Back from the radio-control components maker. They mould horns and build receivers on their own lines, and pack both into sets for car and aircraft kits. They want a standard-size digital servo, ball-bearing grade, to go in those sets: 100,000 a year.

**Work it must do**
- At 6 V: 0.87 N m stalled and 462 deg/s. At 4.8 V: 0.73 N m stalled.
- Hold 0.2 N m for a whole session.
- Their longest horn is 20 mm, so expect 44 N sideways at the tip of the output.
- Travel at least 80 degrees each way.
- A jammed linkage must not burn it out. Draw no more than 2.5 A.

**What it fits**
- Thin trays with a 41 x 20.5 mm cut-out. It may be tipped in, lead end first. Room is 30 mm below the tray's top face and 17 mm above it, output included.
- Their rubber grommets, pushed in sideways, for 4.4 mm holes in a 2.2 mm flange, on 49.4 x 9.8 mm centres.
- The output axis is upright, on the centreline, 9.6 mm from the middle of that pattern toward the lead.
- Their horn tooling: 23-tooth spline, 5.9 mm across, with a 2.6 x 8 screw.
- Receiver pins 0.64 mm square, three at 2.54 mm. Command is a 1 to 2 ms pulse.

**Conditions**
Track dust, vibration and knocks; no water. People pull servos out by the lead, and that pull must not reach the solder. Mass at most 50 g.

**Cost**
They will buy if our factory cost stays under 7 euros.

**Our means**
We have presses, milling, die cutting, board assembly, turning, heat treatment, moulding of plastics, rubbers and metal powders, and gear hobbing from module 0.3 up. Die casters, sintering firms, spring winders, and motor, bearing and fastener suppliers are within easy reach.

The designer's answer:

**What the horn does to the servo**

A stall of 0.87 N m on a 20 mm horn is 0.87 / 0.020 = 44 N. That force pulls sideways on the tip of the output while the last gear mesh pushes on the same shaft. These two loads size the bearings, the last gears and the mounting ears. A stall lasts seconds; the load for a whole session is 0.2 N m.

The cut-out sets the body at 40 x 20 mm. With 1.2 mm walls, 37.6 x 17.6 mm is left inside.

**A narrow window for the ratio**

A round motor 15.4 mm across and 17 mm long fits that width standing up. A brushed iron-core motor suits the cost aim; a brushless one would need a dearer drive. The one specified runs at 17,300 rpm at 6 V and stalls at 7.2 mN m and 2.4 A. The controller allows it 2 A, and so 6.0 mN m.

Speed caps the ratio at 17,300 x 6 / 462 = 224.7, less what drag takes. Torque sets the floor. With 75% efficiency in four spur meshes, 0.87 N m at 6 V needs 0.87 / (0.0060 x 0.75) = 193. With 6% more lost in bridge and lead, 0.73 N m at 4.8 V needs 0.73 / (0.0072 x 0.8 x 0.75 x 0.94) = 180. A worm would save stages, but at about 40% efficiency it would give only some 0.5 N m.

Four spur meshes of 10:50, 8:37, 8:32 and 10:22 make 203.5 : 1. That gives 0.92 N m and, running free, 510 deg/s at 6 V, and 0.83 N m at 4.8 V. A 15,700 rpm winding would run free at 463 deg/s, and drag in four greased meshes would take more than its 0.2% to spare.

**Four meshes on three axes**

The centre distances are 9, 9, 9 and 11.2 mm. With every gear on its own axis in a row, the end axes would stand 38.2 mm apart, more than the whole inside length. So the train folds back on itself. The first and third gears share a middle pin, and the second gear turns directly over the motor. Motor and output axes are then 20.2 mm apart.

The second gear's pin has to stand where the motor pinion already is. A cowl on the deck bridges the pinion and holds the pin, and the second gear is a hollow bell over the cowl. The cowl is open on one side for the first gear, which slides in under it.

The first mesh has module 0.3, our finest hob. The modules then grow with the load: 0.4, 0.45 and 0.7.

**Which gears can be plastic**

The last mesh carries 0.87 N m / 7.7 mm = 113 N, and the third 0.87 / 2.2 / 7.2 mm = 55 N. One piece, the third gear, works in both. I estimate 215 MPa at its pinion's roots, too much for a filled plastic, so it is steel 42CrMo4. At this volume it is moulded from metal powder, with the bore broached and the gear then hardened. A full steel train would be stronger, but the 7 euro aim rules it out.

The other wheels are injection moulded:
- **Output gear:** PA6-GF30.
- **Second gear:** PBT-GF30.
- **First gear:** unfilled acetal, because glass would wear the brass motor pinion at speed.

Where plastic runs on steel, the plastic tooth takes the room. In the last mesh the output teeth are 1.20 mm thick at the pitch circle and the steel ones 0.93 mm. At 0.87 N m I estimate 87 MPa at the output gear's roots and 85 MPa at the second gear's, notch included.

The middle pin is 1.5 mm. As a simple beam between deck and roof it sees, from the last mesh alone, 125 N x 6.1 x 4.3 / 10.4 = 315 N mm, or about 950 MPa. Only a hardened dowel will do. The roof socket reaches down into a recess in the third gear to keep that span short.

**Keeping the load off the potentiometer**

A cheap servo lets the potentiometer's shaft steady the lower end of the output. Here that end carries about 106 N from the mesh and 26 N from the horn, which would wear the position sensor. So there are two 6 x 10 x 2.5 mm ball bearings, 9.6 mm apart. The upper one, pressed into the roof, takes 70 N from the horn and 19 N from the mesh. The lower one is pressed into the output gear and stands on a hollow boss of the deck. The potentiometer's shaft passes up through that boss and only turns with the gear, in a slot that tapers until it grips the flats.

**Where travel ends**

A lug under the output gear meets two ribs on the deck at 95 degrees each way; the controller stops at 90. A full-speed run into a stop can strip teeth, so from 80 degrees outward the controller slows the output evenly, to 50 deg/s at 90. That leaves (50 / 510)², or 1%, of the rotor's energy. With the rotor's inertia estimated at 0.4 g cm², braking from 510 deg/s within those 10 degrees takes about 1.8 mN m at the motor, well within its reach. At stall the lug presses with 0.87 N m / 5.65 mm = 154 N on about 3.3 mm², or 47 MPa. The ribs run on to the side walls and blend into a hub round the bearing boss.

**Three mouldings and four screws**

The case is PA6-GF30. Aluminium would shed heat better, but it costs more and the long-term load makes little heat. At twice the density it would also add about 13 g and break the 50 g limit.
- **Middle case:** holds the motor, potentiometer and gear deck, and is cored from both sides of the deck.
- **Top case:** holds the upper bearing, the upper pin ends and the ears, so the upper bearing's load reaches the tray through one piece.
- **Bottom cover:** closes the board's side.

Sideways, 44 N acts 14.9 mm above the ears' undersides. That puts 44 x 14.9 / 9.8 / 2 = 33 N on each grommet and about 23 MPa in the 2.2 mm ear. Slots 2.4 mm wide let the grommets in from the ends.

Four 2 x 28 mm screws from below clamp all three mouldings and form about 5 mm of thread in the top case. Lips at both seams locate the parts and hinder dust.

**Surviving a jam and a tug**

One FR4 board lies on the lower seam, clamped between ribs. Its controller limits the current to 2 A, cuts the drive to 30% after 3 s of stall, and switches off above 70 C beside the motor.

The lead leaves through a TPE strain relief squeezed in a notch. Inside, a bulkhead pinches the 1.3 mm wires to 1 mm against the board, so a pull stops there and not at the solder.

Motor, potentiometer, bearings, dowels, screws, lead and plug are bought.

**Putting it together**

1. Press the second gear's pin into the cowl. Fit potentiometer and motor from below, each with two screws.
2. Solder lead and potentiometer wires to the board outside the case. Put it in and solder the motor's tags.
3. Slide the first gear under the cowl and press the middle pin through it. Add the second, output and third gears, and grease.
4. Close the top and the cover, drive the screws, and stick on the label.

For service, the same four screws free the top case and give access to the gears.

**Check against the request**

- **Torque:** 0.92 N m at 6 V and 0.83 N m at 4.8 V on paper. The 5% margin at 6 V rests on the assumed 75% efficiency; to be tested. Below 71%, the 2 A limit must rise.
- **Speed at 6 V:** about 487 deg/s on paper. At 462 deg/s the motor has 7.2 x 0.94 x (1 - 462 / 510) = 0.64 mN m left for drag in the four greased meshes, and I assume 0.3 mN m. The drag is to be measured. At 4.8 V expect about 385 deg/s.
- **0.2 N m for a session:** needs 0.2 / (203.5 x 0.75) = 1.3 mN m, about 0.4 A and 0.5 W of winding heat; to be tested.
- **44 N at the output:** ears met at 23 MPa, or 46 MPa with a notch factor of 2, against about 100 MPa for moist PA6-GF30. The plastic output shaft isn't shown to hold: at stall its spline root sees 29 MPa in torsion and 11 MPa in bending, together about 51 MPa. Notch, heat and fatigue there have still to be worked out. The bearings' static rating is to be confirmed with the supplier for 132 N.
- **Travel:** met, 90 degrees each way against 80. The slowing ahead of the stops is to be tested.
- **Current:** met, 2 A against 2.5 A.
- **Jam and lead pull:** to be tested for burning out and for the pull. A jam met at full speed is missed: it can strip the plastic teeth.
- **Cut-out:** met, 40 x 20 mm in 41 x 20.5 mm. The relief stands out 3 mm, so the servo is tipped in; the diagonal past the relief is 40.4 mm.
- **Height:** met below the ears' undersides, 26.3 mm against 30 mm. Above them, 14.9 mm of the 17 mm leaves 2.1 mm for the grommets to lift the servo off the tray. The buyer must be asked whether theirs stay within that.
- **Grommets, axis position, spline, plug:** met, with 4.4 mm holes at 49.4 x 9.8 mm in 2.2 mm ears, the axis 9.6 mm off their middle, 23 teeth across 5.9 mm, and contacts at 2.54 mm. Response to the command pulse is to be tested.
- **Mass:** met, 40 g by design; a tally of estimated piece weights runs nearer 43 g, against 50 g.
- **Dust, vibration and knocks:** to be tested. The output has no seal, only a 0.15 mm gap round the shaft. If dust gets through, it needs one.
- **Cost:** not costed; to be worked out against the 7 euros before release. The brushed motor, moulded case and single steel gear serve it.

The plastic teeth stay open. With centres at their widest, they have a margin of only about 1.2 at 0.87 N m, and less when warm or at the 0.92 N m the motor can reach, so they won't survive endless stalls. A linkage blocked at full speed can strip teeth too, and there the controller can't slow the output in time. Neither can stay, because a car or aircraft that loses its steering can hit someone. The rotor brings up to 0.07 J into such a block, a fifth more than with a 15,700 rpm winding. Before release the plastic gears must be made stronger within the 50 g and the 7 euros, and then outlast both in test. The peak torque, and the materials and tooth sizes that bear it, have still to be worked out. Steel for the output gear alone would add 6.9 g and bring the 43 g tally to the limit. The model doesn't have stronger gears yet. Play at the horn is an estimated 1.6 degrees with the motor held. The pin centres must hold 0.03 mm, which asks for a well-corrected mould.

design.py (build123d, millimetres) builds the pieces and their assembly, and ends with product, the parts list, where each made piece names the folder of its shop programs. Its other words: bodies: what moves as one, the first standing still; joins: how the copies of a body hold; joints: a tree, each at 0 in the pose drawn; stops: copies that meet at the end of a range; couples: gears, screws, belts and cables; cables: drawn only; order: each copy with the way it comes from, and how far; show: about six seconds of the product at work; yearly: how many are made in a year; spec: the ratings, loads, sizes and flows of such a product; drives: what moves each axis; tools: tool points with their payload. Part 1 of 2:

FILE: design.py
"""Standard-size digital RC servo with a ball-raced output: 0.87 N m and 462 deg/s at 6 V."""

import math
from collections import namedtuple

from build123d import *


# ---- Case. The three mouldings share one origin, the middle of the base.
LENGTH, WIDTH, HEIGHT = 40, 20, 38
CORNER_R = 1.4
DRAFT = 0.5
WALL = 1.2
LOWER_SEAM, UPPER_SEAM = 2, 23.7
SEAM_BREAK = 0.15
UPPER_LENGTH, UPPER_WIDTH, UPPER_CORNER_R = 39.6, 19.6, 1.2  # the outline at the upper seam
PLAY, END_PLAY, RUN_CLEAR = 0.1, 0.2, 0.3  # in a seat, along a shaft, and between what passes in motion
LIP, LIP_HEIGHT, LIP_CHAMFER = 0.9, 0.6, 0.2  # locating lips at both seams
RIM = 0.8  # what the top case keeps outside the lips
LIP_LENGTH, END_LIP_LENGTH = 30.6, 10.6  # between the corner posts
LEAD_IN = 0.3
FLOOR, BASE_R = 0.8, 0.5

# ---- Case screws
SCREW_PITCH_X, SCREW_PITCH_Y = 34.8, 14.8
SCREW_D, SCREW_LENGTH, SCREW_HEAD_D, SCREW_HEAD_H = 2, 28, 3.2, 1
SCREW_SEAT, SCREW_SEAT_D = 1.2, 3.5
SCREW_HOLE_D, SCREW_WAIST_D, SCREW_PILOT_D, SCREW_PILOT_DEPTH = 2.4, 2.2, 1.7, 6.3
POST_R, COVER_PAD_R, ROOM_R, ROOT_R = 2, 2.6, 0.5, 0.3
POST_CORE_D, POST_CORE_DEPTH = 1.4, 9.4  # cores the tall posts at the lead end

# ---- Ears: the standard-size servo mount, four open holes for rubber grommets
EAR_SPAN, EAR_WIDTH, EAR_Z, EAR_T, EAR_R = 54.4, 18, 26.3, 2.2, 1.5
MOUNT_PITCH_X, MOUNT_PITCH_Y, MOUNT_D, MOUNT_SLOT = 49.4, 9.8, 4.4, 2.4
EAR_RIB_SPAN, EAR_RIB_W, EAR_RIB_H, EAR_RIB_R = 49.4, 1.6, 0.8, 0.2

# ---- Roof
ROOF_Z, SHOULDER_R = 36, 1
SLOPE_X, SLOPE_ANGLE = -0.8, 14.5  # the roof falls from here toward the motor end
BEVEL_X = 16.8  # 45 degrees at the lead end
HOOD_WIDTH, HOOD_X, HOOD_CREST_X, HOOD_ANGLE, HOOD_R = 17.3, -1.4, -13.6, 52, 0.4
HOOD_DROP, HOOD_TOE_LENGTH, HOOD_TOE_ANGLE, HOOD_TOE_R = 3.6, 2.5, 28, 2  # the bevel blends into the slope
GROOVE_W, GROOVE_DEPTH = 1.4, 0.4
PAD_X, PAD_R = -0.9, 1.7
BOSS_FOOT_D, BOSS_TOP_D, BOSS_R, BOSS_BLEND = 13.8, 12, 0.5, 0.4
DISH_D, DISH_DEPTH = 9.6, 0.1
LABEL_X, LABEL_LENGTH, LABEL_WIDTH, LABEL_R, LABEL_T, LABEL_PLAY = -7.6, 10.2, 15.8, 0.3, 0.1, 0.1

# ---- Gear train, greased. The shift, and the bias in tooth thickness, count for the pinion and against the wheel, in modules.
# Plastic teeth are thickened where they run on steel. Backlash is that of the mesh, in mm. tip_d and form_d are the pinion's and the wheel's:
# the tips keep a land of a quarter module, and under the form circle each gap is one round.
# At 0.87 N m the plastic roots bear, without and with their notch: first gear 28 and 42 MPa, second gear 61 and 85, output gear 45 and 87.
Stage = namedtuple("Stage", "module pinion wheel angle shift bias backlash tip_d form_d")
STAGE_1 = Stage(0.3, 10, 50, 20, 0.4, 0, 0.045, (3.8, 15.36), (2.82, 14.36))
STAGE_2 = Stage(0.4, 8, 37, 20, 0.6, 0.1, 0.045, (4.38, 15.12), (3.01, 13.97))
STAGE_3 = Stage(0.45, 8, 32, 20, 0.65, 0.17, 0.045, (5, 14.72), (3.4, 13.52))
STAGE_4 = Stage(0.7, 10, 22, 25, 0.1, -0.28, 0.07, (8.28, 16.6), (6.35, 14.18))
TOOTH_LEAD_IN = 0.2  # on the ends of the teeth that slide into mesh


def centre_distance(stage):
    return stage.module * (stage.pinion + stage.wheel) / 2


def pinion_tip_r(stage):
    return stage.tip_d[0] / 2


def wheel_tip_r(stage):
    return stage.tip_d[1] / 2


def ratio(stage):
    return stage.wheel / stage.pinion


OUTPUT_X = 9.6
MIDDLE_X = OUTPUT_X - centre_distance(STAGE_4)
MOTOR_X = MIDDLE_X - centre_distance(STAGE_1)

# ---- Deck
DECK_Z = 21  # its upper face
DECK_UNDER = DECK_Z - WALL
THRUST_PAD_D, THRUST_PAD_H = 3.6, 0.2
JOURNAL_BORE = 3.3  # the boss of the lower bearing is hollow for the potentiometer's shaft
COWL_D, COWL_BORE, COWL_UNDER, COWL_TOP = 6.1, 4.25, 22.8, 24  # over the motor pinion
COWL_CLEAR, FIRST_SLIDE = 0.25, 0.3  # the first gear slides in under the cowl
SOCKET_D, SOCKET_TOP, DECK_SOCKET_D, SOCKET_DROP = 3.1, 26.5, 3.8, 1.8
STOP_T, STOP_TIE, STOP_HUB_D, STOP_BLEND = 2.6, 1.4, 8.2, 0.8  # each stop is tied to the side wall and blended into a hub round the boss
RIB_T, RIB_Y, RIB_REACH = 1.2, 7.8, 1.4  # the partition, and the ribs that guide the motor
BULKHEAD_X = 15.7  # it pinches the lead, and stands on the board as the partition does
PARTITION_X = MOTOR_X + RIB_Y + RIB_T / 2
BOARD_RIB_T = 0.8  # on the cover, under partition and bulkhead

# ---- Gear pins: pressed into the deck, and a push fit in the roof. With the backlash, the bores leave 1.6 degrees of play at the output.
PIN_D, PIN_PRESS, PIN_LEAD_IN = 1.5, 0.015, 0.4
GEAR_BORE, THIRD_BORE = 1.56, 1.55  # running fits: cored in plastic, and broached in steel before it is hardened
MIDDLE_PIN_TOP, MIDDLE_PIN_LENGTH, COWL_PIN_TOP, COWL_PIN_LENGTH = 35, 16, 35.35, 12
PIN_END_PLAY = 0.05
ROOF_SOCKET_D, ROOF_RIB_T, GUSSET_R, GROOVE_BACKING = 4.4, 1, 4.8, 1  # ribs tie both sockets to the walls and the bearing seat

# ---- Gears: the height of each underside, and sizes from there
FIRST_FACE, SECOND_FACE, THIRD_FACE, OUTPUT_FACE = 1, 1.9, 3.2, 5.4
GEAR_GAP, GEAR_END_PLAY = 0.25, 0.15  # between wheels that overlap, and under the roof
FIRST_Z = DECK_Z + THRUST_PAD_H
SECOND_Z = FIRST_Z + FIRST_FACE + GEAR_GAP
THIRD_Z = SECOND_Z + SECOND_FACE + GEAR_GAP
OUTPUT_Z = THIRD_Z
THIRD_PINION_FACE = OUTPUT_FACE + GEAR_GAP
TRAIN_TOP = THIRD_Z + THIRD_PINION_FACE + THIRD_FACE
SECOND_PINION_FACE = THIRD_FACE + GEAR_GAP
BELL_D, BELL_BORE, BELL_H, BELL_R, NECK_D = 8.8, 6.8, 5.5, 0.8, 5.3
THIRD_RECESS_D, THIRD_RECESS = 10.6, 2
OUTPUT_RIM_D, OUTPUT_RECESS, RECESS_DRAFT = 10.4, 1, 10
LUG_W, LUG_INNER_R, LUG_R, LUG_DROP = 4.4, 5.35, 6.8, 2.4
TRAVEL, STOP_ANGLE = 90, 95  # each way from neutral: the longest command, and the stops
SPLINE_D, SPLINE_ROOT_D, SPLINE_TEETH, SPLINE_TOP, SPLINE_LENGTH = 5.9, 5.4, 23, 41.2, 3.8
SPLINE_CHAMFER = 0.15
HORN_PILOT_D, HORN_PILOT_DEPTH = 2.1, 9  # for the 2.6 x 8 horn screw
PINION_Z, PINION_FACE, PINION_BORE, PINION_CHAMFER = 20.8, 1.7, 1.5, 0.1

# ---- Two output bearings MR106, in plain seats. The outer rings are pressed in; the inner rings are a push fit, size on size. Shoulders trap all four.
BEARING_BORE, BEARING_D, BEARING_W, BEARING_Z = 6, 10, 2.5, 34.2
BEARING_SPLIT_D, SHOULDER_D, BEARING_PRESS = 7.4, 7.2, 0.02
BEARING_RELIEF_D, BEARING_RELIEF, BEARING_BOSS_D = 8.6, 0.2, 12.4
SEAT_D = BEARING_D - BEARING_PRESS
JOURNAL_TOP = OUTPUT_Z + BEARING_W - PLAY
SHAFT_HOLE_D = 6.3

# ---- Control board: its parts face the deck, and the case screws clamp it between the middle case and the cover
BOARD_LENGTH, BOARD_WIDTH, BOARD_T = 34, 15.2, 0.8
BOARD_TOP = LOWER_SEAM + BOARD_T
BOARD_NOTCH_X, BOARD_NOTCH_Y, BOARD_NOTCH_R = 15.1, 5.2, 1
BOARD_MOTOR_HOLE, TAG_HOLE, POT_WIRE_HOLE, WIRE_HOLE = 4.8, 1.6, 0.7, 0.8
WIRE_PAD_X, WIRE_PAD_PITCH = 12.6, 1.9
POT_PAD_X, POT_PAD_Y = 7.9, 6.2

# ---- Motor
MOTOR_D, MOTOR_CAN_LENGTH, MOTOR_CAP_D = 15.4, 16.2, 14.4
MOTOR_NOSE_D, MOTOR_NOSE_H, MOTOR_TAIL_D, MOTOR_TAIL_H = 4.2, 0.8, 4.5, 1.2
MOTOR_SHAFT_D, MOTOR_KNURL_D, MOTOR_R = 1.5, 1.58, 0.6
MOTOR_SCREW_PITCH, MOTOR_SCREW_D, MOTOR_SCREW_LENGTH, MOTOR_SCREW_HOLE_D = 10, 1.6, 3, 1.8
MOTOR_SCREW_HEAD_D, MOTOR_SCREW_HEAD_H, MOTOR_SCREW_SEAT, MOTOR_TAP_DEPTH = 3.2, 1.3, 0.2, 2.6
TAG_PITCH, TAG_W, TAG_T, TAG_LENGTH = 10.4, 1.3, 0.3, 1.5  # the tags pass through the board

# ---- Potentiometer: a pilot centres it in the deck, two screws hold its ears, and three wires join it to the board
POT_SIDE, POT_H, POT_PILOT_D, POT_PILOT_H, POT_PILOT_PLAY, POT_R = 9, 4.5, 4.4, 1.2, 0.03, 0.6
POT_Z = DECK_UNDER - PLAY  # its front face
POT_EAR_W, POT_EAR_T, POT_EAR_HOLE = 3.4, 0.6, 1.9
POT_SCREW_PITCH, POT_SCREW_D, POT_SCREW_LENGTH, POT_SCREW_HEAD_D, POT_SCREW_HEAD_H = 12.8, 1.7, 4, 3, 1
POT_BOSS_D, POT_BOSS_HOLE, POT_BOSS_TIE = 3.6, 1.45, 1
POT_SHAFT_D, POT_FLATS, POT_SHAFT_TOP, POT_FLAT_LENGTH = 3, 2, 30.2, 3.3
POT_SLOT_TAPER = 1.5  # the slot narrows until it holds the flats without backlash
POT_TAG_W, POT_TAG_LENGTH, POT_TAG_PITCH, POT_TAG_Y, POT_WIRE_D = 0.9, 1.5, 1.7, -3.6, 0.8

# ---- Lead, strain relief and plug
WIRE_D = 1.3
LEAD_Z = BOARD_TOP + WIRE_D / 2
PINCH_W, PINCH_H = 4.4, 1  # the bulkhead squeezes the lead on the board to this
NOTCH_W, NOTCH_H, NOTCH_LEAD_IN = 6, 2 * (LEAD_Z - LOWER_SEAM), 0.5
RELIEF_FLANGE, RELIEF_FLANGE_T, RELIEF_NOSE, RELIEF_TIP_WALL, RELIEF_R = 0.9, 0.9, 3, 0.7, 0.6
RELIEF_SQUEEZE, RELIEF_SLOT = 0.4, 1.1  # closing the case squeezes the relief round the lead
LEAD_TURN_X, LEAD_TURN_Y, LEAD_TURN_R = 84, -2.5, 21
PLUG_X, PLUG_Y = 54, LEAD_TURN_Y - 2 * LEAD_TURN_R
PLUG_LENGTH, PLUG_WIDTH, PLUG_T, PLUG_PITCH, PLUG_BEVEL = 14, 8, 2.7, 2.54, 0.6  # mates with a receiver's 0.64 pins
CONTACT_SIDE, CONTACT_LENGTH, CONTACT_SETBACK = 1.7, 11, 2

ON_BASE = (Align.CENTER, Align.CENTER, Align.MIN)
HANGING = (Align.CENTER, Align.CENTER, Align.MAX)


def tan(degrees):
    return math.tan(math.radians(degrees))


def polar(r, degrees):
    return r * math.cos(math.radians(degrees)), r * math.sin(math.radians(degrees))


def level(z):
    return Plane.XY.offset(z)


def from_below(x, y, z):
    """A place that faces downward."""
    return Location((x, y, z), (180, 0, 0))


def circles_at(part, z):
    """The part's whole circular edges at that height."""
    return part.edges().filter_by(GeomType.CIRCLE).filter_by(lambda e: e.is_closed and abs(e.center().Z - z) < 0.001)


SCREWS = [(i * SCREW_PITCH_X / 2, j * SCREW_PITCH_Y / 2) for i in (-1, 1) for j in (-1, 1)]
MOTOR_SCREWS = [(MOTOR_X, j * MOTOR_SCREW_PITCH / 2) for j in (-1, 1)]
MOTOR_TAGS = [(MOTOR_X, j * TAG_PITCH / 2) for j in (-1, 1)]
POT_SCREWS = [(OUTPUT_X, j * POT_SCREW_PITCH / 2) for j in (-1, 1)]
POT_PADS = [(POT_PAD_X + i * POT_TAG_PITCH, POT_PAD_Y) for i in (1, 0, -1)]  # supply, wiper, ground
WIRE_PADS = [(WIRE_PAD_X, j * WIRE_PAD_PITCH) for j in (1, 0, -1)]  # ground, supply, signal


def gear_outline(stage, teeth, sense, tip_d, form_d, first_tooth, z):
    """Involute teeth with one round, tangent to both flanks, in each root; sense is 1 for the pinion and -1 for the wheel.
    One tooth points along the angle first_tooth."""
    pitch_r, tip_r, form_r, step = stage.module * teeth / 2, tip_d / 2, form_d / 2, 360 / teeth
    base_r = pitch_r * math.cos(math.radians(stage.angle))
    thickness = stage.module * (math.pi / 2 + sense * (2 * stage.shift * tan(stage.angle) + stage.bias)) - stage.backlash / 2

    def pressure(r):
        return math.acos(min(base_r / r, 1))

    def involute(r):
        return math.tan(pressure(r)) - pressure(r)

    def half_angle(r):
        return math.degrees(thickness / (2 * pitch_r) + involute(pitch_r) - involute(r))

    half_gap = math.radians(step / 2 - half_angle(form_r))
    root_r = form_r * (math.cos(pressure(form_r)) - math.sin(half_gap)) / math.cos(pressure(form_r) + half_gap)
    flank = [form_r + (tip_r - form_r) * (k / 5) ** 1.5 for k in range(6)]
    with BuildLine() as tooth:
        Spline(*[polar(r, -half_angle(r)) for r in flank])
        ThreePointArc(polar(tip_r, -half_angle(tip_r)), (tip_r, 0), polar(tip_r, half_angle(tip_r)))
        Spline(*[polar(r, half_angle(r)) for r in reversed(flank)])
        ThreePointArc(polar(form_r, half_angle(form_r)), polar(root_r, step / 2), polar(form_r, step - half_angle(form_r)))
    with BuildSketch(level(z)) as outline:
        make_face([edge.rotate(Axis.Z, first_tooth + k * step) for k in range(teeth) for edge in tooth.edges()])
    return outline.sketch


def pinion_outline(stage, toward, z):
    """A stage's pinion, with a tooth toward its wheel."""
    return gear_outline(stage, stage.pinion, 1, stage.tip_d[0], stage.form_d[0], toward, z)


def wheel_outline(stage, toward, z):
    """A stage's wheel, with a gap toward its pinion."""
    return gear_outline(stage, stage.wheel, -1, stage.tip_d[1], stage.form_d[1], toward + 180 / stage.wheel, z)


def tooth_chamfer(tip_r, size, z, way):
    """The ring that a chamfer takes off the tips of teeth that end at z; way is 1 at an upper end and -1 at a lower one."""
    with BuildPart() as ring:
        with BuildSketch(Plane.XZ):
            corners = [(tip_r - size, z), (tip_r + size, z - 2 * way * size), (tip_r + size, z)]
            Polygon(*corners[::way], align=None)
        revolve(axis=Axis.Z)
    return ring.part


def case_room(length, width, post_r, mouth, end):
    """The inside of a case between two heights, less its four corner posts; it narrows away from its mouth."""
    with BuildPart() as room:
        with BuildSketch(level(mouth)) as outline:
            Rectangle(length, width)
            with GridLocations(SCREW_PITCH_X + 2 * post_r, SCREW_PITCH_Y + 2 * post_r, 2, 2):
                RectangleRounded(4 * post_r, 4 * post_r, post_r, mode=Mode.SUBTRACT)
        extrude(amount=end - mouth)
        draft(room.faces().filter_by(lambda f: abs(f.normal_at().Z) < 0.5), level(mouth), math.copysign(DRAFT, end - mouth))
        upright = room.edges().filter_by(lambda e: abs(e.tangent_at().Z) > 0.9)
        fillet([e for e in upright if abs(e.center().X) > length / 2 - 0.2 or abs(e.center().Y) > width / 2 - 0.2], ROOM_R)
        fillet(room.edges().group_by(Axis.Z)[-1 if end > mouth else 0], ROOT_R)
    return room.part


def roof_profile(inset):
    """The top case from the side, without hood and boss; inset gives the inner face."""
    top, reach = ROOF_Z - inset, LENGTH / 2 + 1
    slope_x, bevel_x = SLOPE_X + inset * tan(SLOPE_ANGLE / 2), BEVEL_X - inset * tan(45 / 2)
    with BuildSketch(Plane.XZ) as profile:
        Polygon((-reach, DECK_Z), (reach, DECK_Z), (reach, top - (reach - bevel_x)), (bevel_x, top), (slope_x, top),
                (-reach, top - (reach + slope_x) * tan(SLOPE_ANGLE)), align=None)
    return profile.sketch


def make_top_case():
    ceiling = ROOF_Z - WALL
    with BuildPart() as case:
        # Walls, roof and rounded shoulders
        with BuildSketch(level(EAR_Z)):
            RectangleRounded(UPPER_LENGTH, UPPER_WIDTH, UPPER_CORNER_R)
        extrude(amount=HEIGHT - EAR_Z, taper=DRAFT)
        extrude(roof_profile(0), amount=WIDTH, both=True, mode=Mode.INTERSECT)
        roof = case.faces().filter_by(lambda f: f.normal_at().Z > 0.5)
        fillet([e for e in roof.edges() if abs(e.center().Y) > 1 or abs(e.center().X) > BEVEL_X + 1], SHOULDER_R)
        with BuildSketch(level(UPPER_SEAM)):
            RectangleRounded(UPPER_LENGTH, UPPER_WIDTH, UPPER_CORNER_R)
        extrude(amount=EAR_Z - UPPER_SEAM)
        chamfer(case.edges().group_by(Axis.Z)[0], SEAM_BREAK)

        # Hood over the upper gears
        with BuildPart() as hood:
            toe = (HOOD_CREST_X - HOOD_DROP / tan(HOOD_ANGLE), ROOF_Z - HOOD_DROP)
            sunk = (toe[0] - HOOD_TOE_LENGTH, toe[1] - HOOD_TOE_LENGTH * tan(HOOD_TOE_ANGLE))
            with BuildSketch(Plane.XZ) as side:
                Polygon((HOOD_X, EAR_Z), (HOOD_X, ROOF_Z), (HOOD_CREST_X, ROOF_Z), toe, sunk, (sunk[0], EAR_Z), align=None)
                fillet(side.vertices().filter_by(lambda v: abs(v.X - toe[0]) < 0.01), HOOD_TOE_R)
                fillet(side.vertices().filter_by(lambda v: abs(v.X - HOOD_CREST_X) < 0.01), 2 * HOOD_R)
            extrude(amount=HOOD_WIDTH / 2, both=True)
            draft(hood.faces().filter_by(Axis.Y), level(ROOF_Z), 2 * DRAFT)
            crown = hood.faces().filter_by(lambda f: f.normal_at().Z > 0.3)
            fillet([e for e in crown.edges() if abs(e.center().Y) > 1], HOOD_R)
        along_slope = case.edges().filter_by(GeomType.LINE).filter_by(lambda e: abs(abs(e.tangent_at().Z) - math.sin(math.radians(SLOPE_ANGLE))) < 0.001)
        fillet(along_slope.filter_by(lambda e: HOOD_CREST_X < e.center().X < HOOD_X).group_by(lambda e: round(abs(e.center().Y), 2))[0], ROOT_R)

        # Groove, pad and label recess
        with BuildSketch(level(ROOF_Z - GROOVE_DEPTH)):
            with Locations((PAD_X, 0)):
                Circle(PAD_R + GROOVE_W)
            with Locations((HOOD_X, 0)):
                Rectangle(GROOVE_W, WIDTH, align=(Align.MIN, Align.CENTER))
                Rectangle(LENGTH, WIDTH, align=(Align.MAX, Align.CENTER), mode=Mode.SUBTRACT)
        extrude(amount=2 * GROOVE_DEPTH, mode=Mode.SUBTRACT)
        with Locations((PAD_X, 0, ROOF_Z)):
            Cylinder(PAD_R, 2 * GROOVE_DEPTH, align=HANGING)
        with Locations((LABEL_X, 0, ROOF_Z)):
            Box(LABEL_LENGTH + 2 * LABEL_PLAY, LABEL_WIDTH + 2 * LABEL_PLAY, LABEL_T, align=HANGING, mode=Mode.SUBTRACT)

        # Output boss
        with Locations((OUTPUT_X, 0, ROOF_Z)):
            Cone(BOSS_FOOT_D / 2, BOSS_TOP_D / 2, HEIGHT - ROOF_Z, align=ON_BASE)
        fillet(case.edges().group_by(Axis.Z)[-1], BOSS_R)
        fillet(circles_at(case, ROOF_Z).sort_by(SortBy.RADIUS)[-1], BOSS_BLEND)
        with Locations((OUTPUT_X, 0, HEIGHT)):
            Hole(DISH_D / 2, DISH_DEPTH)

        # Ears and their ribs
        with BuildSketch(level(EAR_Z)):
            RectangleRounded(EAR_SPAN, EAR_WIDTH, EAR_R)
            with GridLocations(MOUNT_PITCH_X, MOUNT_PITCH_Y, 2, 2):
                Circle(MOUNT_D / 2, mode=Mode.SUBTRACT)
            with GridLocations(EAR_SPAN, MOUNT_PITCH_Y, 2, 2):
                Rectangle(EAR_SPAN - MOUNT_PITCH_X, MOUNT_SLOT, mode=Mode.SUBTRACT)
        extrude(amount=EAR_T)
        on_ears = case.edges().filter_by_position(Axis.Z, EAR_Z + EAR_T - 0.01, EAR_Z + EAR_T + 0.01)
        fillet(on_ears.filter_by(lambda e: abs(e.center().X) < UPPER_LENGTH / 2), ROOT_R)
        with BuildPart() as rib:
            with BuildSketch(level(EAR_Z + EAR_T)):
                SlotOverall(EAR_RIB_SPAN, EAR_RIB_W)
            extrude(amount=EAR_RIB_H, taper=4 * DRAFT)
            fillet(rib.edges().group_by(Axis.Z)[-1], EAR_RIB_R)

        # Gear room
        with BuildPart(mode=Mode.SUBTRACT):
            add(case_room(UPPER_LENGTH - 2 * WALL, UPPER_WIDTH - 2 * WALL, POST_R, UPPER_SEAM, ROOF_Z))
            extrude(roof_profile(WALL), amount=WIDTH, both=True, mode=Mode.INTERSECT)
        crest = HOOD_CREST_X + WALL * tan(HOOD_ANGLE / 2)
        with BuildPart(mode=Mode.SUBTRACT) as hood_room:
            with BuildSketch(Plane.XZ):
                low = ceiling - HOOD_DROP - WALL / 2
                foot = crest - (ceiling - low) / tan(HOOD_ANGLE)
                Polygon((0, EAR_Z), (0, ceiling), (crest, ceiling), (foot, low), (foot + 1, EAR_Z), align=None)
            extrude(amount=HOOD_WIDTH / 2 - WALL + PLAY, both=True)
            draft(hood_room.faces().filter_by(Axis.Y), level(ceiling), 2 * DRAFT)
            with GridLocations(SCREW_PITCH_X, SCREW_PITCH_Y, 2, 2):
                Cylinder(POST_R + PLAY, HEIGHT, align=ON_BASE, mode=Mode.SUBTRACT)
        with BuildSketch(level(UPPER_SEAM)):
            Rectangle(LIP_LENGTH + 2 * PLAY, UPPER_WIDTH - 2 * RIM)
            Rectangle(UPPER_LENGTH / 2 - RIM, END_LIP_LENGTH + 2 * PLAY, align=(Align.MIN, Align.CENTER))
        extrude(amount=LIP_HEIGHT + END_PLAY, mode=Mode.SUBTRACT)

        # Backing under the groove, and ribs that tie the pin sockets to the walls and the bearing seat
        with BuildSketch(level(ceiling)):
            with Locations((PAD_X, 0)):
                Circle(PAD_R + GROOVE_W + GROOVE_BACKING)
            with Locations((HOOD_X + GROOVE_W / 2, 0)):
                Rectangle(GROOVE_W + 2 * GROOVE_BACKING, UPPER_WIDTH - WALL)
        extrude(amount=-GROOVE_DEPTH)
        rib_z = TRAIN_TOP + RUN_CLEAR
        with BuildSketch(level(rib_z)):
            with Locations((MIDDLE_X, 0)):
                Rectangle(ROOF_RIB_T, UPPER_WIDTH - WALL)
            with Locations((MOTOR_X, 0)):
                Circle(ROOF_SOCKET_D / 2)
                Rectangle(ROOF_RIB_T, HOOD_WIDTH - WALL)
                Rectangle(OUTPUT_X - MOTOR_X - SEAT_D / 2 - 2 * LEAD_IN, ROOF_RIB_T, align=(Align.MIN, Align.CENTER))
        extrude(amount=ceiling - rib_z)

        # Sockets for the gear pins; the middle one reaches into the third gear and has four gussets
        middle_z, cowl_z = TRAIN_TOP - THIRD_RECESS + GEAR_END_PLAY, TRAIN_TOP + GEAR_END_PLAY
        with BuildPart():
            with Locations((MIDDLE_X, 0, middle_z)):
                Cone(ROOF_SOCKET_D / 2 - LEAD_IN, GUSSET_R, rib_z - middle_z, align=ON_BASE)
            with BuildSketch(level(middle_z)):
                with Locations((MIDDLE_X, 0)):
                    Rectangle(WIDTH, ROOF_RIB_T)
                    Rectangle(ROOF_RIB_T, WIDTH)
            extrude(amount=rib_z - middle_z, mode=Mode.INTERSECT)
        with Locations((MIDDLE_X, 0, middle_z)):
            Cylinder(ROOF_SOCKET_D / 2, ceiling - middle_z, align=ON_BASE)
        with Locations((MIDDLE_X, 0, ceiling - GROOVE_DEPTH)):
            Cone(ROOF_SOCKET_D / 2, ROOF_SOCKET_D / 2 + ROOM_R, ROOM_R, align=HANGING)
        with Locations((MOTOR_X, 0, cowl_z)):
            Cylinder(SOCKET_D / 2, rib_z - cowl_z, align=ON_BASE)
        for x, z, pin_top, lead_in in (MIDDLE_X, middle_z, MIDDLE_PIN_TOP, PIN_LEAD_IN), (MOTOR_X, cowl_z, COWL_PIN_TOP, LEAD_IN):
            with Locations(from_below(x, 0, z)):
                CounterSinkHole(PIN_D / 2, PIN_D / 2 + lead_in, pin_top + PIN_END_PLAY - z, 90)

        # Bearing seat
        with Locations((OUTPUT_X, 0, BEARING_Z)):
            Cylinder(BEARING_BOSS_D / 2, ceiling - BEARING_Z, align=ON_BASE)
        with Locations(from_below(OUTPUT_X, 0, BEARING_Z)):
            CounterSinkHole(SEAT_D / 2, SEAT_D / 2 + LEAD_IN, BEARING_W, 90)
            Hole(BEARING_RELIEF_D / 2, BEARING_W + BEARING_RELIEF)
            Hole(SHAFT_HOLE_D / 2, HEIGHT - BEARING_Z)

        # Pilot holes for the case screws
        with Locations(*[from_below(x, y, UPPER_SEAM) for x, y in SCREWS]):
            CounterSinkHole(SCREW_PILOT_D / 2, SCREW_HOLE_D / 2, SCREW_PILOT_DEPTH, 90)
        with Locations(*[(x, y, UPPER_SEAM) for x, y in SCREWS if x > 0]):
            Cone((SCREW_PILOT_D - PLAY) / 2, POST_CORE_D / 2, POST_CORE_DEPTH, align=ON_BASE, mode=Mode.SUBTRACT)
    return case.part


def lead_notch():
    """For the strain relief, with a lead-in at its mouth."""
    half, mouth = NOTCH_W / 2, NOTCH_W / 2 + NOTCH_H * tan(2 * DRAFT)
    side = [(mouth + NOTCH_LEAD_IN, LOWER_SEAM), (mouth, LOWER_SEAM + NOTCH_LEAD_IN), (half, LOWER_SEAM + NOTCH_H)]
    with BuildPart() as notch:
        with BuildSketch(Plane.YZ.offset(LENGTH / 2)):
            Polygon(*side, *[(-y, z) for y, z in reversed(side)], align=None)
        extrude(amount=2 * WALL, both=True)
    return notch.part


def cowl_room():
    """One bore that centres the motor's nose all round, and clears its pinion."""
    with BuildPart() as room:
        with BuildSketch(level(DECK_UNDER)):
            with Locations((MOTOR_X, 0)):
                Circle(COWL_BORE / 2)
        extrude(amount=COWL_UNDER - DECK_UNDER)
    return room.part


def make_middle_case():
    tray_length, tray_width = (size - 2 * (RIM + PLAY + LIP) for size in (UPPER_LENGTH, UPPER_WIDTH))
    pot_boss_z = POT_Z - POT_H + POT_EAR_T
    with BuildPart() as case:
        with BuildSketch(level(LOWER_SEAM)):
            RectangleRounded(LENGTH, WIDTH, CORNER_R)
        extrude(amount=UPPER_SEAM - LOWER_SEAM, taper=DRAFT)
        rims = case.edges().group_by(Axis.Z)
        chamfer(rims[0] + rims[-1], SEAM_BREAK)

        # Rooms under and over the deck, and the lips for the top case
        add(case_room(LENGTH - 2 * WALL, WIDTH - 2 * WALL, POST_R, LOWER_SEAM, DECK_UNDER), mode=Mode.SUBTRACT)
        with BuildSketch(level(UPPER_SEAM)):
            with GridLocations(0, tray_width + LIP, 1, 2):
                Rectangle(LIP_LENGTH, LIP)
            with Locations(((tray_length + LIP) / 2, 0)):
                Rectangle(LIP, END_LIP_LENGTH)
        extrude(amount=LIP_HEIGHT)
        lip_tops = case.edges().group_by(Axis.Z)[-1]
        chamfer([e for e in lip_tops if e.length > 2 * LIP and (abs(e.center().Y) > tray_width / 2 + LIP / 2 or e.center().X > tray_length / 2 + LIP / 2)], LIP_CHAMFER)
        add(case_room(tray_length, tray_width, POST_R, UPPER_SEAM, DECK_Z), mode=Mode.SUBTRACT)
        with Locations((MOTOR_X, 0, DECK_Z)):
            Cylinder(wheel_tip_r(STAGE_2) + COWL_CLEAR, UPPER_SEAM - DECK_Z, align=ON_BASE, mode=Mode.SUBTRACT)

        # Partition, bulkhead and the motor's guide ribs; the bulkhead has a low window that pinches the lead
        with BuildSketch(level(DECK_UNDER)):
            with Locations((PARTITION_X, 0), (BULKHEAD_X, 0)):
                Rectangle(RIB_T, 2 * (RIB_Y + RIB_REACH))
            with Locations((MOTOR_X, 0)), GridLocations(0, 2 * RIB_Y + RIB_REACH, 1, 2):
                Rectangle(RIB_T, RIB_REACH)
        extrude(amount=BOARD_TOP - DECK_UNDER, taper=DRAFT)
        with Locations((BULKHEAD_X, 0, BOARD_TOP)):
            Box(2 * RIB_T, PINCH_W, PINCH_H, align=ON_BASE, mode=Mode.SUBTRACT)
        jaw = case.edges().filter_by_position(Axis.Z, BOARD_TOP + PINCH_H - 0.01, BOARD_TOP + PINCH_H + 0.01)
        chamfer(jaw.filter_by(lambda e: abs(e.center().Y) < 0.01), LIP_CHAMFER)

        # Boss under the middle pin, and two for the potentiometer's screws, tied to the walls
        with BuildSketch(level(DECK_UNDER)):
            with Locations((MIDDLE_X, 0)):
                Circle(DECK_SOCKET_D / 2)
            with Locations((PARTITION_X, 0)):
                Rectangle(DECK_SOCKET_D, 2 * DECK_SOCKET_D, align=(Align.MAX, Align.CENTER), mode=Mode.SUBTRACT)
        extrude(amount=-SOCKET_DROP)
        with BuildSketch(level(DECK_UNDER)):
            with Locations(*POT_SCREWS):
                Circle(POT_BOSS_D / 2)
            with Locations((OUTPUT_X, 0)), GridLocations(0, 2 * RIB_Y + RIB_REACH, 1, 2):
                Rectangle(POT_BOSS_TIE, RIB_REACH)
        extrude(amount=pot_boss_z - DECK_UNDER, taper=DRAFT)
        with Locations(*[from_below(x, y, pot_boss_z) for x, y in POT_SCREWS]):
            CounterSinkHole(POT_BOSS_HOLE / 2, POT_EAR_HOLE / 2, DECK_UNDER - pot_boss_z, 90)

        # Boss of the lower bearing, braced by the two stops, which run on to the side walls
        first_gear_r = wheel_tip_r(STAGE_1) + FIRST_SLIDE + PLAY
        with BuildSketch(level(DECK_Z)) as stops:
            for thickness, span in (STOP_T, 2 * LUG_R), (STOP_TIE, tray_width + LIP):  # the stops, then their ties
                for side in 1, -1:
                    with Locations(Location((OUTPUT_X, 0), side * STOP_ANGLE)), Locations((0, side * (LUG_W + thickness) / 2)):
                        Rectangle(WIDTH, thickness, align=(Align.MIN, Align.CENTER))
                Rectangle(LENGTH, span, mode=Mode.INTERSECT)
            with Locations((OUTPUT_X, 0)):
                Circle(STOP_HUB_D / 2)
            with Locations((MIDDLE_X, 0)):
                Circle(first_gear_r, mode=Mode.SUBTRACT)
            fillet(stops.vertices().filter_by(lambda v: abs(v.Y) > 1).group_by(Axis.X)[-1], STOP_BLEND)
        extrude(amount=OUTPUT_Z - RUN_CLEAR - DECK_Z)
        with BuildSketch(level(DECK_Z)):
            with Locations((OUTPUT_X, 0)):
                Circle(SHOULDER_D / 2)
            with Locations((MIDDLE_X, 0)):
                Circle(first_gear_r, mode=Mode.SUBTRACT)
        extrude(amount=OUTPUT_Z - DECK_Z)
        with Locations((OUTPUT_X, 0, OUTPUT_Z)):
            Cylinder(BEARING_BORE / 2, JOURNAL_TOP - OUTPUT_Z, align=ON_BASE)
        chamfer(case.edges().group_by(Axis.Z)[-1], LEAD_IN)
        with Locations(from_below(OUTPUT_X, 0, DECK_UNDER)):
            CounterSinkHole((POT_PILOT_D + POT_PILOT_PLAY) / 2, POT_PILOT_D / 2 + LEAD_IN, POT_PILOT_H + PLAY, 90)
        with Locations((OUTPUT_X, 0, DECK_UNDER)):
            Cone(JOURNAL_BORE / 2 + (JOURNAL_TOP - DECK_UNDER) * tan(DRAFT), JOURNAL_BORE / 2, JOURNAL_TOP - DECK_UNDER, align=ON_BASE, mode=Mode.SUBTRACT)

        # Cowl over the motor pinion, open toward the first gear
        with BuildSketch(level(DECK_Z)):
            with Locations((MOTOR_X, 0)):
                Circle(COWL_D / 2)
            with Locations((MIDDLE_X - wheel_tip_r(STAGE_1) - COWL_CLEAR, 0)):
                Rectangle(COWL_D, COWL_D, align=(Align.MIN, Align.CENTER), mode=Mode.SUBTRACT)
        extrude(amount=COWL_TOP - DECK_Z)
        add(cowl_room(), mode=Mode.SUBTRACT)
        with Locations((MOTOR_X, 0, DECK_UNDER)):
            Cone(COWL_BORE / 2 + LEAD_IN, COWL_BORE / 2, LEAD_IN, align=ON_BASE, mode=Mode.SUBTRACT)
        with Locations((MOTOR_X, 0, COWL_UNDER)):
            Cylinder(SOCKET_D / 2, SOCKET_TOP - COWL_UNDER, align=ON_BASE)

        # Sockets for the gear pins
        with Locations((MIDDLE_X, 0, DECK_Z)):
            Cylinder(THRUST_PAD_D / 2, THRUST_PAD_H, align=ON_BASE)
        for x, z, pin_end in (MIDDLE_X, FIRST_Z, MIDDLE_PIN_TOP - MIDDLE_PIN_LENGTH), (MOTOR_X, SOCKET_TOP, COWL_PIN_TOP - COWL_PIN_LENGTH):
            with Locations((x, 0, z)):
                CounterSinkHole((PIN_D - PIN_PRESS) / 2, PIN_D / 2 + LIP_CHAMFER, z - pin_end, 90)

        # Screw holes and the notch for the strain relief
        with Locations(*[(x, y, DECK_Z) for x, y in MOTOR_SCREWS]):
            CounterBoreHole(MOTOR_SCREW_HOLE_D / 2, MOTOR_SCREW_HEAD_D / 2 + 2 * PLAY, MOTOR_SCREW_SEAT, WALL)
        half = (UPPER_SEAM - LOWER_SEAM) / 2
        with Locations(*[(x, y, LOWER_SEAM + half) for x, y in SCREWS]):
            Cone(SCREW_WAIST_D / 2, SCREW_HOLE_D / 2, half, align=ON_BASE, mode=Mode.SUBTRACT)
            Cone(SCREW_HOLE_D / 2, SCREW_WAIST_D / 2, half, align=HANGING, mode=Mode.SUBTRACT)
        add(lead_notch(), mode=Mode.SUBTRACT)
    return case.part


def make_bottom_cover():
    lip_length, lip_width = (size - 2 * WALL - 2 * PLAY for size in (LENGTH, WIDTH))
    with BuildPart() as cover:
        with BuildSketch(level(LOWER_SEAM)):
            RectangleRounded(LENGTH, WIDTH, CORNER_R)
        extrude(amount=-LOWER_SEAM, taper=2 * DRAFT)
        chamfer(cover.edges().group_by(Axis.Z)[-1], SEAM_BREAK)
        fillet(cover.edges().group_by(Axis.Z)[0], BASE_R)

        # Lips that locate the cover, beside the board
        with BuildSketch(level(LOWER_SEAM)):
            with GridLocations(0, lip_width - LIP, 1, 2):
                Rectangle(LIP_LENGTH, LIP)
            with Locations((-(lip_length - LIP) / 2, 0)):
                Rectangle(LIP, END_LIP_LENGTH)
        extrude(amount=LIP_HEIGHT)
        chamfer([e for e in cover.edges().group_by(Axis.Z)[-1] if e.length > 2 * LIP], LIP_CHAMFER)
        add(case_room(lip_length - 2 * LIP, lip_width - 2 * LIP, COVER_PAD_R, LOWER_SEAM, FLOOR), mode=Mode.SUBTRACT)

        # Ribs that clamp the board, and room for the strain relief's inner flange
        with Locations((PARTITION_X, 0, FLOOR), (BULKHEAD_X, 0, FLOOR)):
            Box(BOARD_RIB_T, lip_width - LIP, LOWER_SEAM - FLOOR, align=ON_BASE)
        with Locations((LENGTH / 2 - WALL, 0, FLOOR)):
            Box(2 * RELIEF_FLANGE_T, NOTCH_W + 2 * (RELIEF_FLANGE + END_PLAY), LOWER_SEAM, align=(Align.MAX, Align.CENTER, Align.MIN), mode=Mode.SUBTRACT)

        # Sunk seats for the screw heads
        with Locations(*[from_below(x, y, 0) for x, y in SCREWS]):
            CounterBoreHole(SCREW_WAIST_D / 2, SCREW_SEAT_D / 2, SCREW_SEAT, LOWER_SEAM)
    return cover.part


def make_label():
    with BuildPart() as label:
        with BuildSketch():
            RectangleRounded(LABEL_LENGTH, LABEL_WIDTH, LABEL_R)
        extrude(amount=LABEL_T)
    return label.part


def make_motor_pinion():
    with BuildPart() as pinion:
        extrude(pinion_outline(STAGE_1, 0, 0), amount=PINION_FACE)
        with Locations((0, 0, PINION_FACE)):
            CounterSinkHole(PINION_BORE / 2, PINION_BORE / 2 + PINION_CHAMFER, PINION_FACE, 90)
    return pinion.part


def make_first_gear():
    with BuildPart() as gear:
        extrude(wheel_outline(STAGE_1, 180, 0), amount=FIRST_FACE)
        extrude(pinion_outline(STAGE_2, 180, FIRST_FACE), amount=THIRD_Z - FIRST_Z - FIRST_FACE)
        add(tooth_chamfer(pinion_tip_r(STAGE_2), TOOTH_LEAD_IN, THIRD_Z - FIRST_Z, 1), mode=Mode.SUBTRACT)
        with Locations((0, 0, THIRD_Z - FIRST_Z)):
            CounterSinkHole(GEAR_BORE / 2, (GEAR_BORE + LEAD_IN) / 2, THIRD_Z - FIRST_Z, 90)
    return gear.part


def make_second_gear():
    neck_top = TRAIN_TOP - SECOND_Z - SECOND_PINION_FACE
    with BuildPart() as gear:
        extrude(wheel_outline(STAGE_2, 0, 0), amount=SECOND_FACE)
        with BuildSketch(level(SECOND_FACE)):
            Circle(BELL_D / 2)
        extrude(amount=BELL_H - SECOND_FACE, taper=2 * DRAFT)
        fillet(gear.edges().group_by(Axis.Z)[-1], BELL_R)
        with Locations((0, 0, BELL_H)):
            Cylinder(NECK_D / 2, neck_top - BELL_H, align=ON_BASE)
        extrude(pinion_outline(STAGE_3, 0, neck_top), amount=SECOND_PINION_FACE)
        with BuildSketch():
            Circle(BELL_BORE / 2)
        extrude(amount=SOCKET_TOP - SECOND_Z, taper=2 * DRAFT, mode=Mode.SUBTRACT)
        fillet(circles_at(gear, SOCKET_TOP - SECOND_Z) + circles_at(gear, SECOND_FACE) + circles_at(gear, BELL_H).sort_by(SortBy.RADIUS)[:1], ROOT_R)
        with Locations(from_below(0, 0, SOCKET_TOP - SECOND_Z)):
            CounterSinkHole(GEAR_BORE / 2, (GEAR_BORE + LEAD_IN) / 2, TRAIN_TOP - SOCKET_TOP, 90)
    return gear.part


def make_third_gear():
    with BuildPart() as gear:
        extrude(pinion_outline(STAGE_4, 0, 0), amount=THIRD_PINION_FACE)
        extrude(wheel_outline(STAGE_3, 180, THIRD_PINION_FACE), amount=THIRD_FACE)
        for tip_r, z in (pinion_tip_r(STAGE_4), 0), (wheel_tip_r(STAGE_3), THIRD_PINION_FACE):
            add(tooth_chamfer(tip_r, TOOTH_LEAD_IN, z, -1), mode=Mode.SUBTRACT)
        with BuildSketch(level(THIRD_PINION_FACE + THIRD_FACE)):
            Circle(THIRD_RECESS_D / 2)
        extrude(amount=-THIRD_RECESS, taper=RECESS_DRAFT, mode=Mode.SUBTRACT)
        fillet(circles_at(gear, THIRD_PINION_FACE + THIRD_FACE - THIRD_RECESS), ROOM_R)
        with Locations(from_below(0, 0, 0)):
            CounterSinkHole(THIRD_BORE / 2, THIRD_BORE / 2 + LEAD_IN, THIRD_PINION_FACE + THIRD_FACE, 90)
    return gear.part


def spline_outline(z):
    step = 360 / SPLINE_TEETH
    corners = ((SPLINE_ROOT_D, -0.4), (SPLINE_D, -0.12), (SPLINE_D, 0.12), (SPLINE_ROOT_D, 0.4))
    with BuildSketch(level(z)) as outline:
        Polygon(*[polar(d / 2, (k + part) * step) for k in range(SPLINE_TEETH) for d, part in corners], align=None)
    return outline.sketch


def flatted_outline(d, flats, z):
    """A round with two flats, as on the potentiometer's shaft."""
    with BuildSketch(level(z)) as outline:
        Circle(d / 2)
        Rectangle(2 * d, flats, mode=Mode.INTERSECT)
    return outline.sketch


def make_output_gear():
    shoulder, top, room = BEARING_Z - GEAR_END_PLAY - OUTPUT_Z, SPLINE_TOP - OUTPUT_Z, BEARING_W + BEARING_RELIEF
    with BuildPart() as gear:
        # Wheel, cored from above, with shoulder and journal for the upper bearing
        extrude(wheel_outline(STAGE_4, 180, 0), amount=OUTPUT_FACE)
        with BuildSketch(level(OUTPUT_FACE)):
            Circle(OUTPUT_RIM_D / 2)
        extrude(amount=-OUTPUT_RECESS, taper=RECESS_DRAFT, mode=Mode.SUBTRACT)
        with BuildSketch(level(OUTPUT_FACE - OUTPUT_RECESS)):
            Circle(SHOULDER_D / 2)
        extrude(amount=shoulder - OUTPUT_FACE + OUTPUT_RECESS, taper=2 * DRAFT)
        fillet(circles_at(gear, OUTPUT_FACE - OUTPUT_RECESS), ROOM_R)
        with Locations((0, 0, shoulder)):
            Cylinder(BEARING_BORE / 2, top - SPLINE_LENGTH - shoulder, align=ON_BASE)
        chamfer(gear.edges().group_by(Axis.Z)[-1], LIP_CHAMFER)

        # Spline, with a lead-in for the horn, and the horn screw's pilot hole
        extrude(spline_outline(top - SPLINE_LENGTH), amount=SPLINE_LENGTH)
        add(tooth_chamfer(SPLINE_D / 2, SPLINE_CHAMFER, top, 1), mode=Mode.SUBTRACT)
        with Locations((0, 0, top)):
            lean = HORN_PILOT_DEPTH / 2 * tan(DRAFT)
            Cone(HORN_PILOT_D / 2 - lean, HORN_PILOT_D / 2 + lean, HORN_PILOT_DEPTH, align=HANGING, mode=Mode.SUBTRACT)
            Cone(HORN_PILOT_D / 2 - SPLINE_CHAMFER, HORN_PILOT_D / 2 + SPLINE_CHAMFER, 2 * SPLINE_CHAMFER, align=HANGING, mode=Mode.SUBTRACT)

        # Seat of the lower bearing, slot for the potentiometer and stop lug
        with Locations(from_below(0, 0, 0)):
            CounterSinkHole(SEAT_D / 2, SEAT_D / 2 + LEAD_IN, BEARING_W, 90)
            Hole(BEARING_RELIEF_D / 2, room)
        slot = flatted_outline(POT_SHAFT_D + LEAD_IN, POT_FLATS + PLAY, room)
        extrude(slot, amount=POT_SHAFT_TOP + RUN_CLEAR - OUTPUT_Z - room, taper=POT_SLOT_TAPER, mode=Mode.SUBTRACT)
        with BuildSketch():
            Rectangle(LUG_R, LUG_W, align=(Align.MIN, Align.CENTER))
            Circle(LUG_R, mode=Mode.INTERSECT)
            Circle(LUG_INNER_R, mode=Mode.SUBTRACT)
        extrude(amount=-LUG_DROP)
    return gear.part


def make_control_board():
    with BuildPart() as board:
        with BuildSketch() as outline:
            Rectangle(BOARD_LENGTH, 2 * BOARD_NOTCH_Y)
            Rectangle(2 * BOARD_NOTCH_X, BOARD_WIDTH)
            fillet(outline.vertices().filter_by(lambda v: abs(v.X) < BOARD_LENGTH / 2 - 0.01 and abs(v.Y) < BOARD_WIDTH / 2 - 0.01), BOARD_NOTCH_R)
            for d, places in (BOARD_MOTOR_HOLE, [(MOTOR_X, 0)]), (TAG_HOLE, MOTOR_TAGS), (POT_WIRE_HOLE, POT_PADS), (WIRE_HOLE, WIRE_PADS):
                with Locations(*places):
                    Circle(d / 2, mode=Mode.SUBTRACT)
        extrude(amount=BOARD_T)
    return board.part


def make_strain_relief():
    """The lead runs along x; x = 0 is the case's outer face."""
    groove = WALL + PLAY
    with BuildPart() as relief:
        with BuildSketch(Plane.YZ):
            RectangleRounded(NOTCH_W + RELIEF_SQUEEZE, NOTCH_H + RELIEF_SQUEEZE, RELIEF_R)
        extrude(amount=-groove)
        with BuildSketch(Plane.YZ.offset(-groove), Plane.YZ.offset(RELIEF_FLANGE_T)):
            RectangleRounded(NOTCH_W + 2 * RELIEF_FLANGE, NOTCH_H + 2 * RELIEF_FLANGE, RELIEF_R)
        extrude(amount=-RELIEF_FLANGE_T)
        with BuildSketch(Plane.YZ.offset(RELIEF_FLANGE_T)):
            RectangleRounded(NOTCH_W + RELIEF_FLANGE, NOTCH_H + RELIEF_FLANGE, RELIEF_R)
        with BuildSketch(Plane.YZ.offset(RELIEF_NOSE)):
            RectangleRounded(3 * WIRE_D + 2 * RELIEF_TIP_WALL, WIRE_D + 2 * RELIEF_TIP_WALL, RELIEF_R)
        loft()
        with BuildSketch(Plane.YZ):
            SlotOverall(3 * WIRE_D, RELIEF_SLOT)
        extrude(amount=RELIEF_NOSE, both=True, mode=Mode.SUBTRACT)
    return relief.part


def make_motor_can():
    """The front face lies on z = 0; the plastic end cap stands on the board."""
    back = BOARD_TOP - DECK_UNDER
    with BuildPart() as can:
        Cylinder(MOTOR_D / 2, MOTOR_CAN_LENGTH, align=HANGING)
        fillet(can.edges().group_by(Axis.Z)[-1], MOTOR_R)
        Cylinder(MOTOR_NOSE_D / 2, MOTOR_NOSE_H, align=ON_BASE)
        chamfer(can.edges().group_by(Axis.Z)[-1], 0.2)
        with Locations((0, 0, back)):
            Cylinder(MOTOR_CAP_D / 2, -back - MOTOR_CAN_LENGTH, align=ON_BASE)
            Cylinder(MOTOR_TAIL_D / 2, MOTOR_TAIL_H, align=HANGING)
            with GridLocations(0, TAG_PITCH, 1, 2):
                Box(TAG_W, TAG_T, TAG_LENGTH, align=HANGING)
        with GridLocations(0, MOTOR_SCREW_PITCH, 1, 2):
            Hole(MOTOR_SCREW_D / 2, MOTOR_TAP_DEPTH)
        Hole(MOTOR_SHAFT_D / 2 + 0.02, MOTOR_CAN_LENGTH)
    return can.part


def make_motor_rotor():
    knurl_z = PINION_Z - DECK_UNDER
    with BuildPart() as rotor:
        with Locations((0, 0, knurl_z)):
            Cylinder(MOTOR_SHAFT_D / 2, MOTOR_CAN_LENGTH + knurl_z - PLAY, align=HANGING)
            Cylinder(MOTOR_KNURL_D / 2, PINION_FACE, align=ON_BASE)  # the knurled end, drawn plain over its crests
        chamfer(rotor.edges().group_by(Axis.Z)[-1], PINION_CHAMFER)
    return rotor.part


def make_potentiometer_body():
    """The front face lies on z = 0; the steel back plate has two ears."""
    with BuildPart() as body:
        with BuildSketch():
            RectangleRounded(POT_SIDE, POT_SIDE, POT_R)
        extrude(amount=-POT_H)
        with BuildSketch(level(-POT_H)):
            SlotCenterToCenter(POT_SCREW_PITCH, POT_EAR_W, rotation=90)
            with GridLocations(0, POT_SCREW_PITCH, 1, 2):
                Circle(POT_EAR_HOLE / 2, mode=Mode.SUBTRACT)
        extrude(amount=POT_EAR_T)
        Cylinder(POT_PILOT_D / 2, POT_PILOT_H, align=ON_BASE)
        with Locations((0, POT_TAG_Y, -POT_H)), GridLocations(POT_TAG_PITCH, 0, 3, 1):
            Box(POT_TAG_W, TAG_T, POT_TAG_LENGTH, align=HANGING)
        Hole(POT_SHAFT_D / 2 + 0.02, POT_H - 1)
    return body.part

def make_potentiometer_shaft():
    flats_z = POT_SHAFT_TOP - POT_FLAT_LENGTH - POT_Z
    with BuildPart() as shaft:
        with Locations((0, 0, flats_z)):
            Cylinder(POT_SHAFT_D / 2, flats_z + POT_H - 1 - PLAY, align=HANGING)
        extrude(flatted_outline(POT_SHAFT_D, POT_FLATS, flats_z), amount=POT_FLAT_LENGTH)
        chamfer(shaft.edges().group_by(Axis.Z)[-1], LEAD_IN)
    return shaft.part


def make_bearing_inner_ring():
    with BuildPart() as ring:
        Cylinder(BEARING_SPLIT_D / 2, BEARING_W, align=ON_BASE)
        Hole(BEARING_BORE / 2)
        chamfer(ring.edges().filter_by(GeomType.CIRCLE), 0.1)
    return ring.part


def make_bearing_outer_ring():
    with BuildPart() as ring:
        Cylinder(BEARING_D / 2, BEARING_W, align=ON_BASE)
        chamfer(ring.edges().filter_by(GeomType.CIRCLE), 0.1)
        Hole(BEARING_SPLIT_D / 2 + 0.03)
        with Locations((0, 0, 0), (0, 0, BEARING_W)):
            Hole(BEARING_D / 2 - 0.5, 0.15)  # balls and cage lie below the ring's faces
    return ring.part


def gear_pin(length):
    with BuildPart() as pin:
        Cylinder(PIN_D / 2, length, align=HANGING)
        chamfer(pin.edges().filter_by(GeomType.CIRCLE), 0.15)
    return pin.part


def make_middle_pin():
    return gear_pin(MIDDLE_PIN_LENGTH)


def make_cowl_pin():
    return gear_pin(COWL_PIN_LENGTH)


def pan_screw(d, length, head_d, head_h):
    with BuildPart() as screw:
        Cylinder(head_d / 2, head_h, align=ON_BASE)
        fillet(screw.edges().group_by(Axis.Z)[-1], head_h / 2)
        Cylinder(d / 2, length, align=HANGING)
        chamfer(screw.edges().group_by(Axis.Z)[0], d / 8)
        with BuildSketch(level(head_h)):
            Rectangle(0.55 * head_d, 0.16 * head_d)
            Rectangle(0.16 * head_d, 0.55 * head_d)
        extrude(amount=-0.7 * head_h, taper=8, mode=Mode.SUBTRACT)
    return screw.part


def make_case_screw():
    return pan_screw(SCREW_D, SCREW_LENGTH, SCREW_HEAD_D, SCREW_HEAD_H)


def make_motor_screw():
    return pan_screw(MOTOR_SCREW_D, MOTOR_SCREW_LENGTH, MOTOR_SCREW_HEAD_D, MOTOR_SCREW_HEAD_H)


def make_potentiometer_screw():
    return pan_screw(POT_SCREW_D, POT_SCREW_LENGTH, POT_SCREW_HEAD_D, POT_SCREW_HEAD_H)


def make_plug_housing():
    """The wires enter at x = 0 and the receiver's pins at the -x end; two bevelled corners key it."""
    with BuildPart() as housing:
        Box(PLUG_LENGTH, PLUG_WIDTH, PLUG_T, align=(Align.MAX, Align.CENTER, Align.CENTER))
        chamfer(housing.edges().filter_by(Axis.X).group_by(Axis.Z)[0], PLUG_BEVEL)
        for side, depth in (CONTACT_SIDE, CONTACT_SETBACK + CONTACT_LENGTH), (1, PLUG_LENGTH):
            with BuildSketch(Plane.YZ):
                with GridLocations(PLUG_PITCH, 0, 3, 1):
                    Rectangle(side, side)
            extrude(amount=-depth, mode=Mode.SUBTRACT)
        with Locations((-PLUG_LENGTH / 2, 0, 0)), GridLocations(0, PLUG_PITCH, 1, 3):
            Box(3, 1.3, PLUG_T, align=ON_BASE, mode=Mode.SUBTRACT)  # latch windows
    return housing.part


def make_plug_contact():
    with BuildPart() as contact:
        Box(CONTACT_LENGTH, CONTACT_SIDE, CONTACT_SIDE, align=(Align.MAX, Align.CENTER, Align.CENTER))
        with Locations((-CONTACT_LENGTH, 0, 0)):
            Box(6, 0.7, 0.7, align=(Align.MIN, Align.CENTER, Align.CENTER), mode=Mode.SUBTRACT)
        with Locations((CONTACT_SETBACK - PLUG_LENGTH / 2 + 1, 0, 0)):
            Box(1, 1.1, CONTACT_SIDE / 2 + 0.3, align=ON_BASE)  # latch
    return contact.part


def lead_wire(side, finish):
    """One wire of the flat lead, from its pad on the board to its contact; side is 1, 0 or -1 across the lead."""
    # The stripped end lies flat on its pad and is soldered along it; it is drawn round under the bulkhead, which flattens it
    y, floor = side * WIRE_D, WIRE_D / 2
    way = [
        ((WIRE_PAD_X, side * WIRE_PAD_PITCH, LEAD_Z), (1, -0.4 * side, 0)),
        ((BULKHEAD_X - RIB_T / 2, y, LEAD_Z), (1, 0, 0)),
        ((LENGTH / 2 - WALL - RELIEF_FLANGE_T, y, LEAD_Z), (1, 0, 0)),
        ((LENGTH / 2 + RELIEF_NOSE, y, LEAD_Z), (1, 0, 0)),
        ((30, y - 0.7, 2.8), (1, -0.08, -0.16)),
        ((42, y - 0.8, 1.3), (1, 0, -0.08)),
        ((58, y - 1, floor), (1, -0.05, 0)),
        ((LEAD_TURN_X, y + LEAD_TURN_Y, floor), (1, -0.05, 0)),
        ((LEAD_TURN_X + LEAD_TURN_R + y, LEAD_TURN_Y - LEAD_TURN_R, floor), (0, -1, 0)),
        ((LEAD_TURN_X, PLUG_Y - y, floor), (-1, 0, 0)),
        ((PLUG_X + 12, PLUG_Y - y, floor), (-1, 0, 0)),
        ((PLUG_X + 1, PLUG_Y - side * PLUG_PITCH, PLUG_T / 2), (-1, 0, 0)),
        ((PLUG_X - CONTACT_SETBACK, PLUG_Y - side * PLUG_PITCH, PLUG_T / 2), (-1, 0, 0)),
    ]
    return {"d": WIRE_D, "finish": finish, "through": [["case", list(point), list(heading)] for point, heading in way]}


def potentiometer_wire(side, finish):
    """From a tag of the potentiometer to its hole in the board, in a loop that lets the board lie beside the case for soldering."""
    tag_x, pad_x = OUTPUT_X + side * POT_TAG_PITCH, POT_PAD_X + side * POT_TAG_PITCH
    way = [
        ((tag_x, POT_TAG_Y, POT_Z - POT_H - POT_TAG_LENGTH), (0, 0, -1)),
        ((tag_x - 3, -2.6, 9.6), (-1, 0.6, -0.4)),
        ((pad_x - 3.6, 2.4, 8.2), (0, 1, -0.2)),
        ((pad_x - 1.6, 5.6, 6.6), (1, 0.6, -0.9)),
        ((pad_x, POT_PAD_Y, BOARD_TOP), (0, 0, -1)),
    ]
    return {"d": POT_WIRE_D, "finish": finish, "through": [["case", list(point), list(heading)] for point, heading in way]}
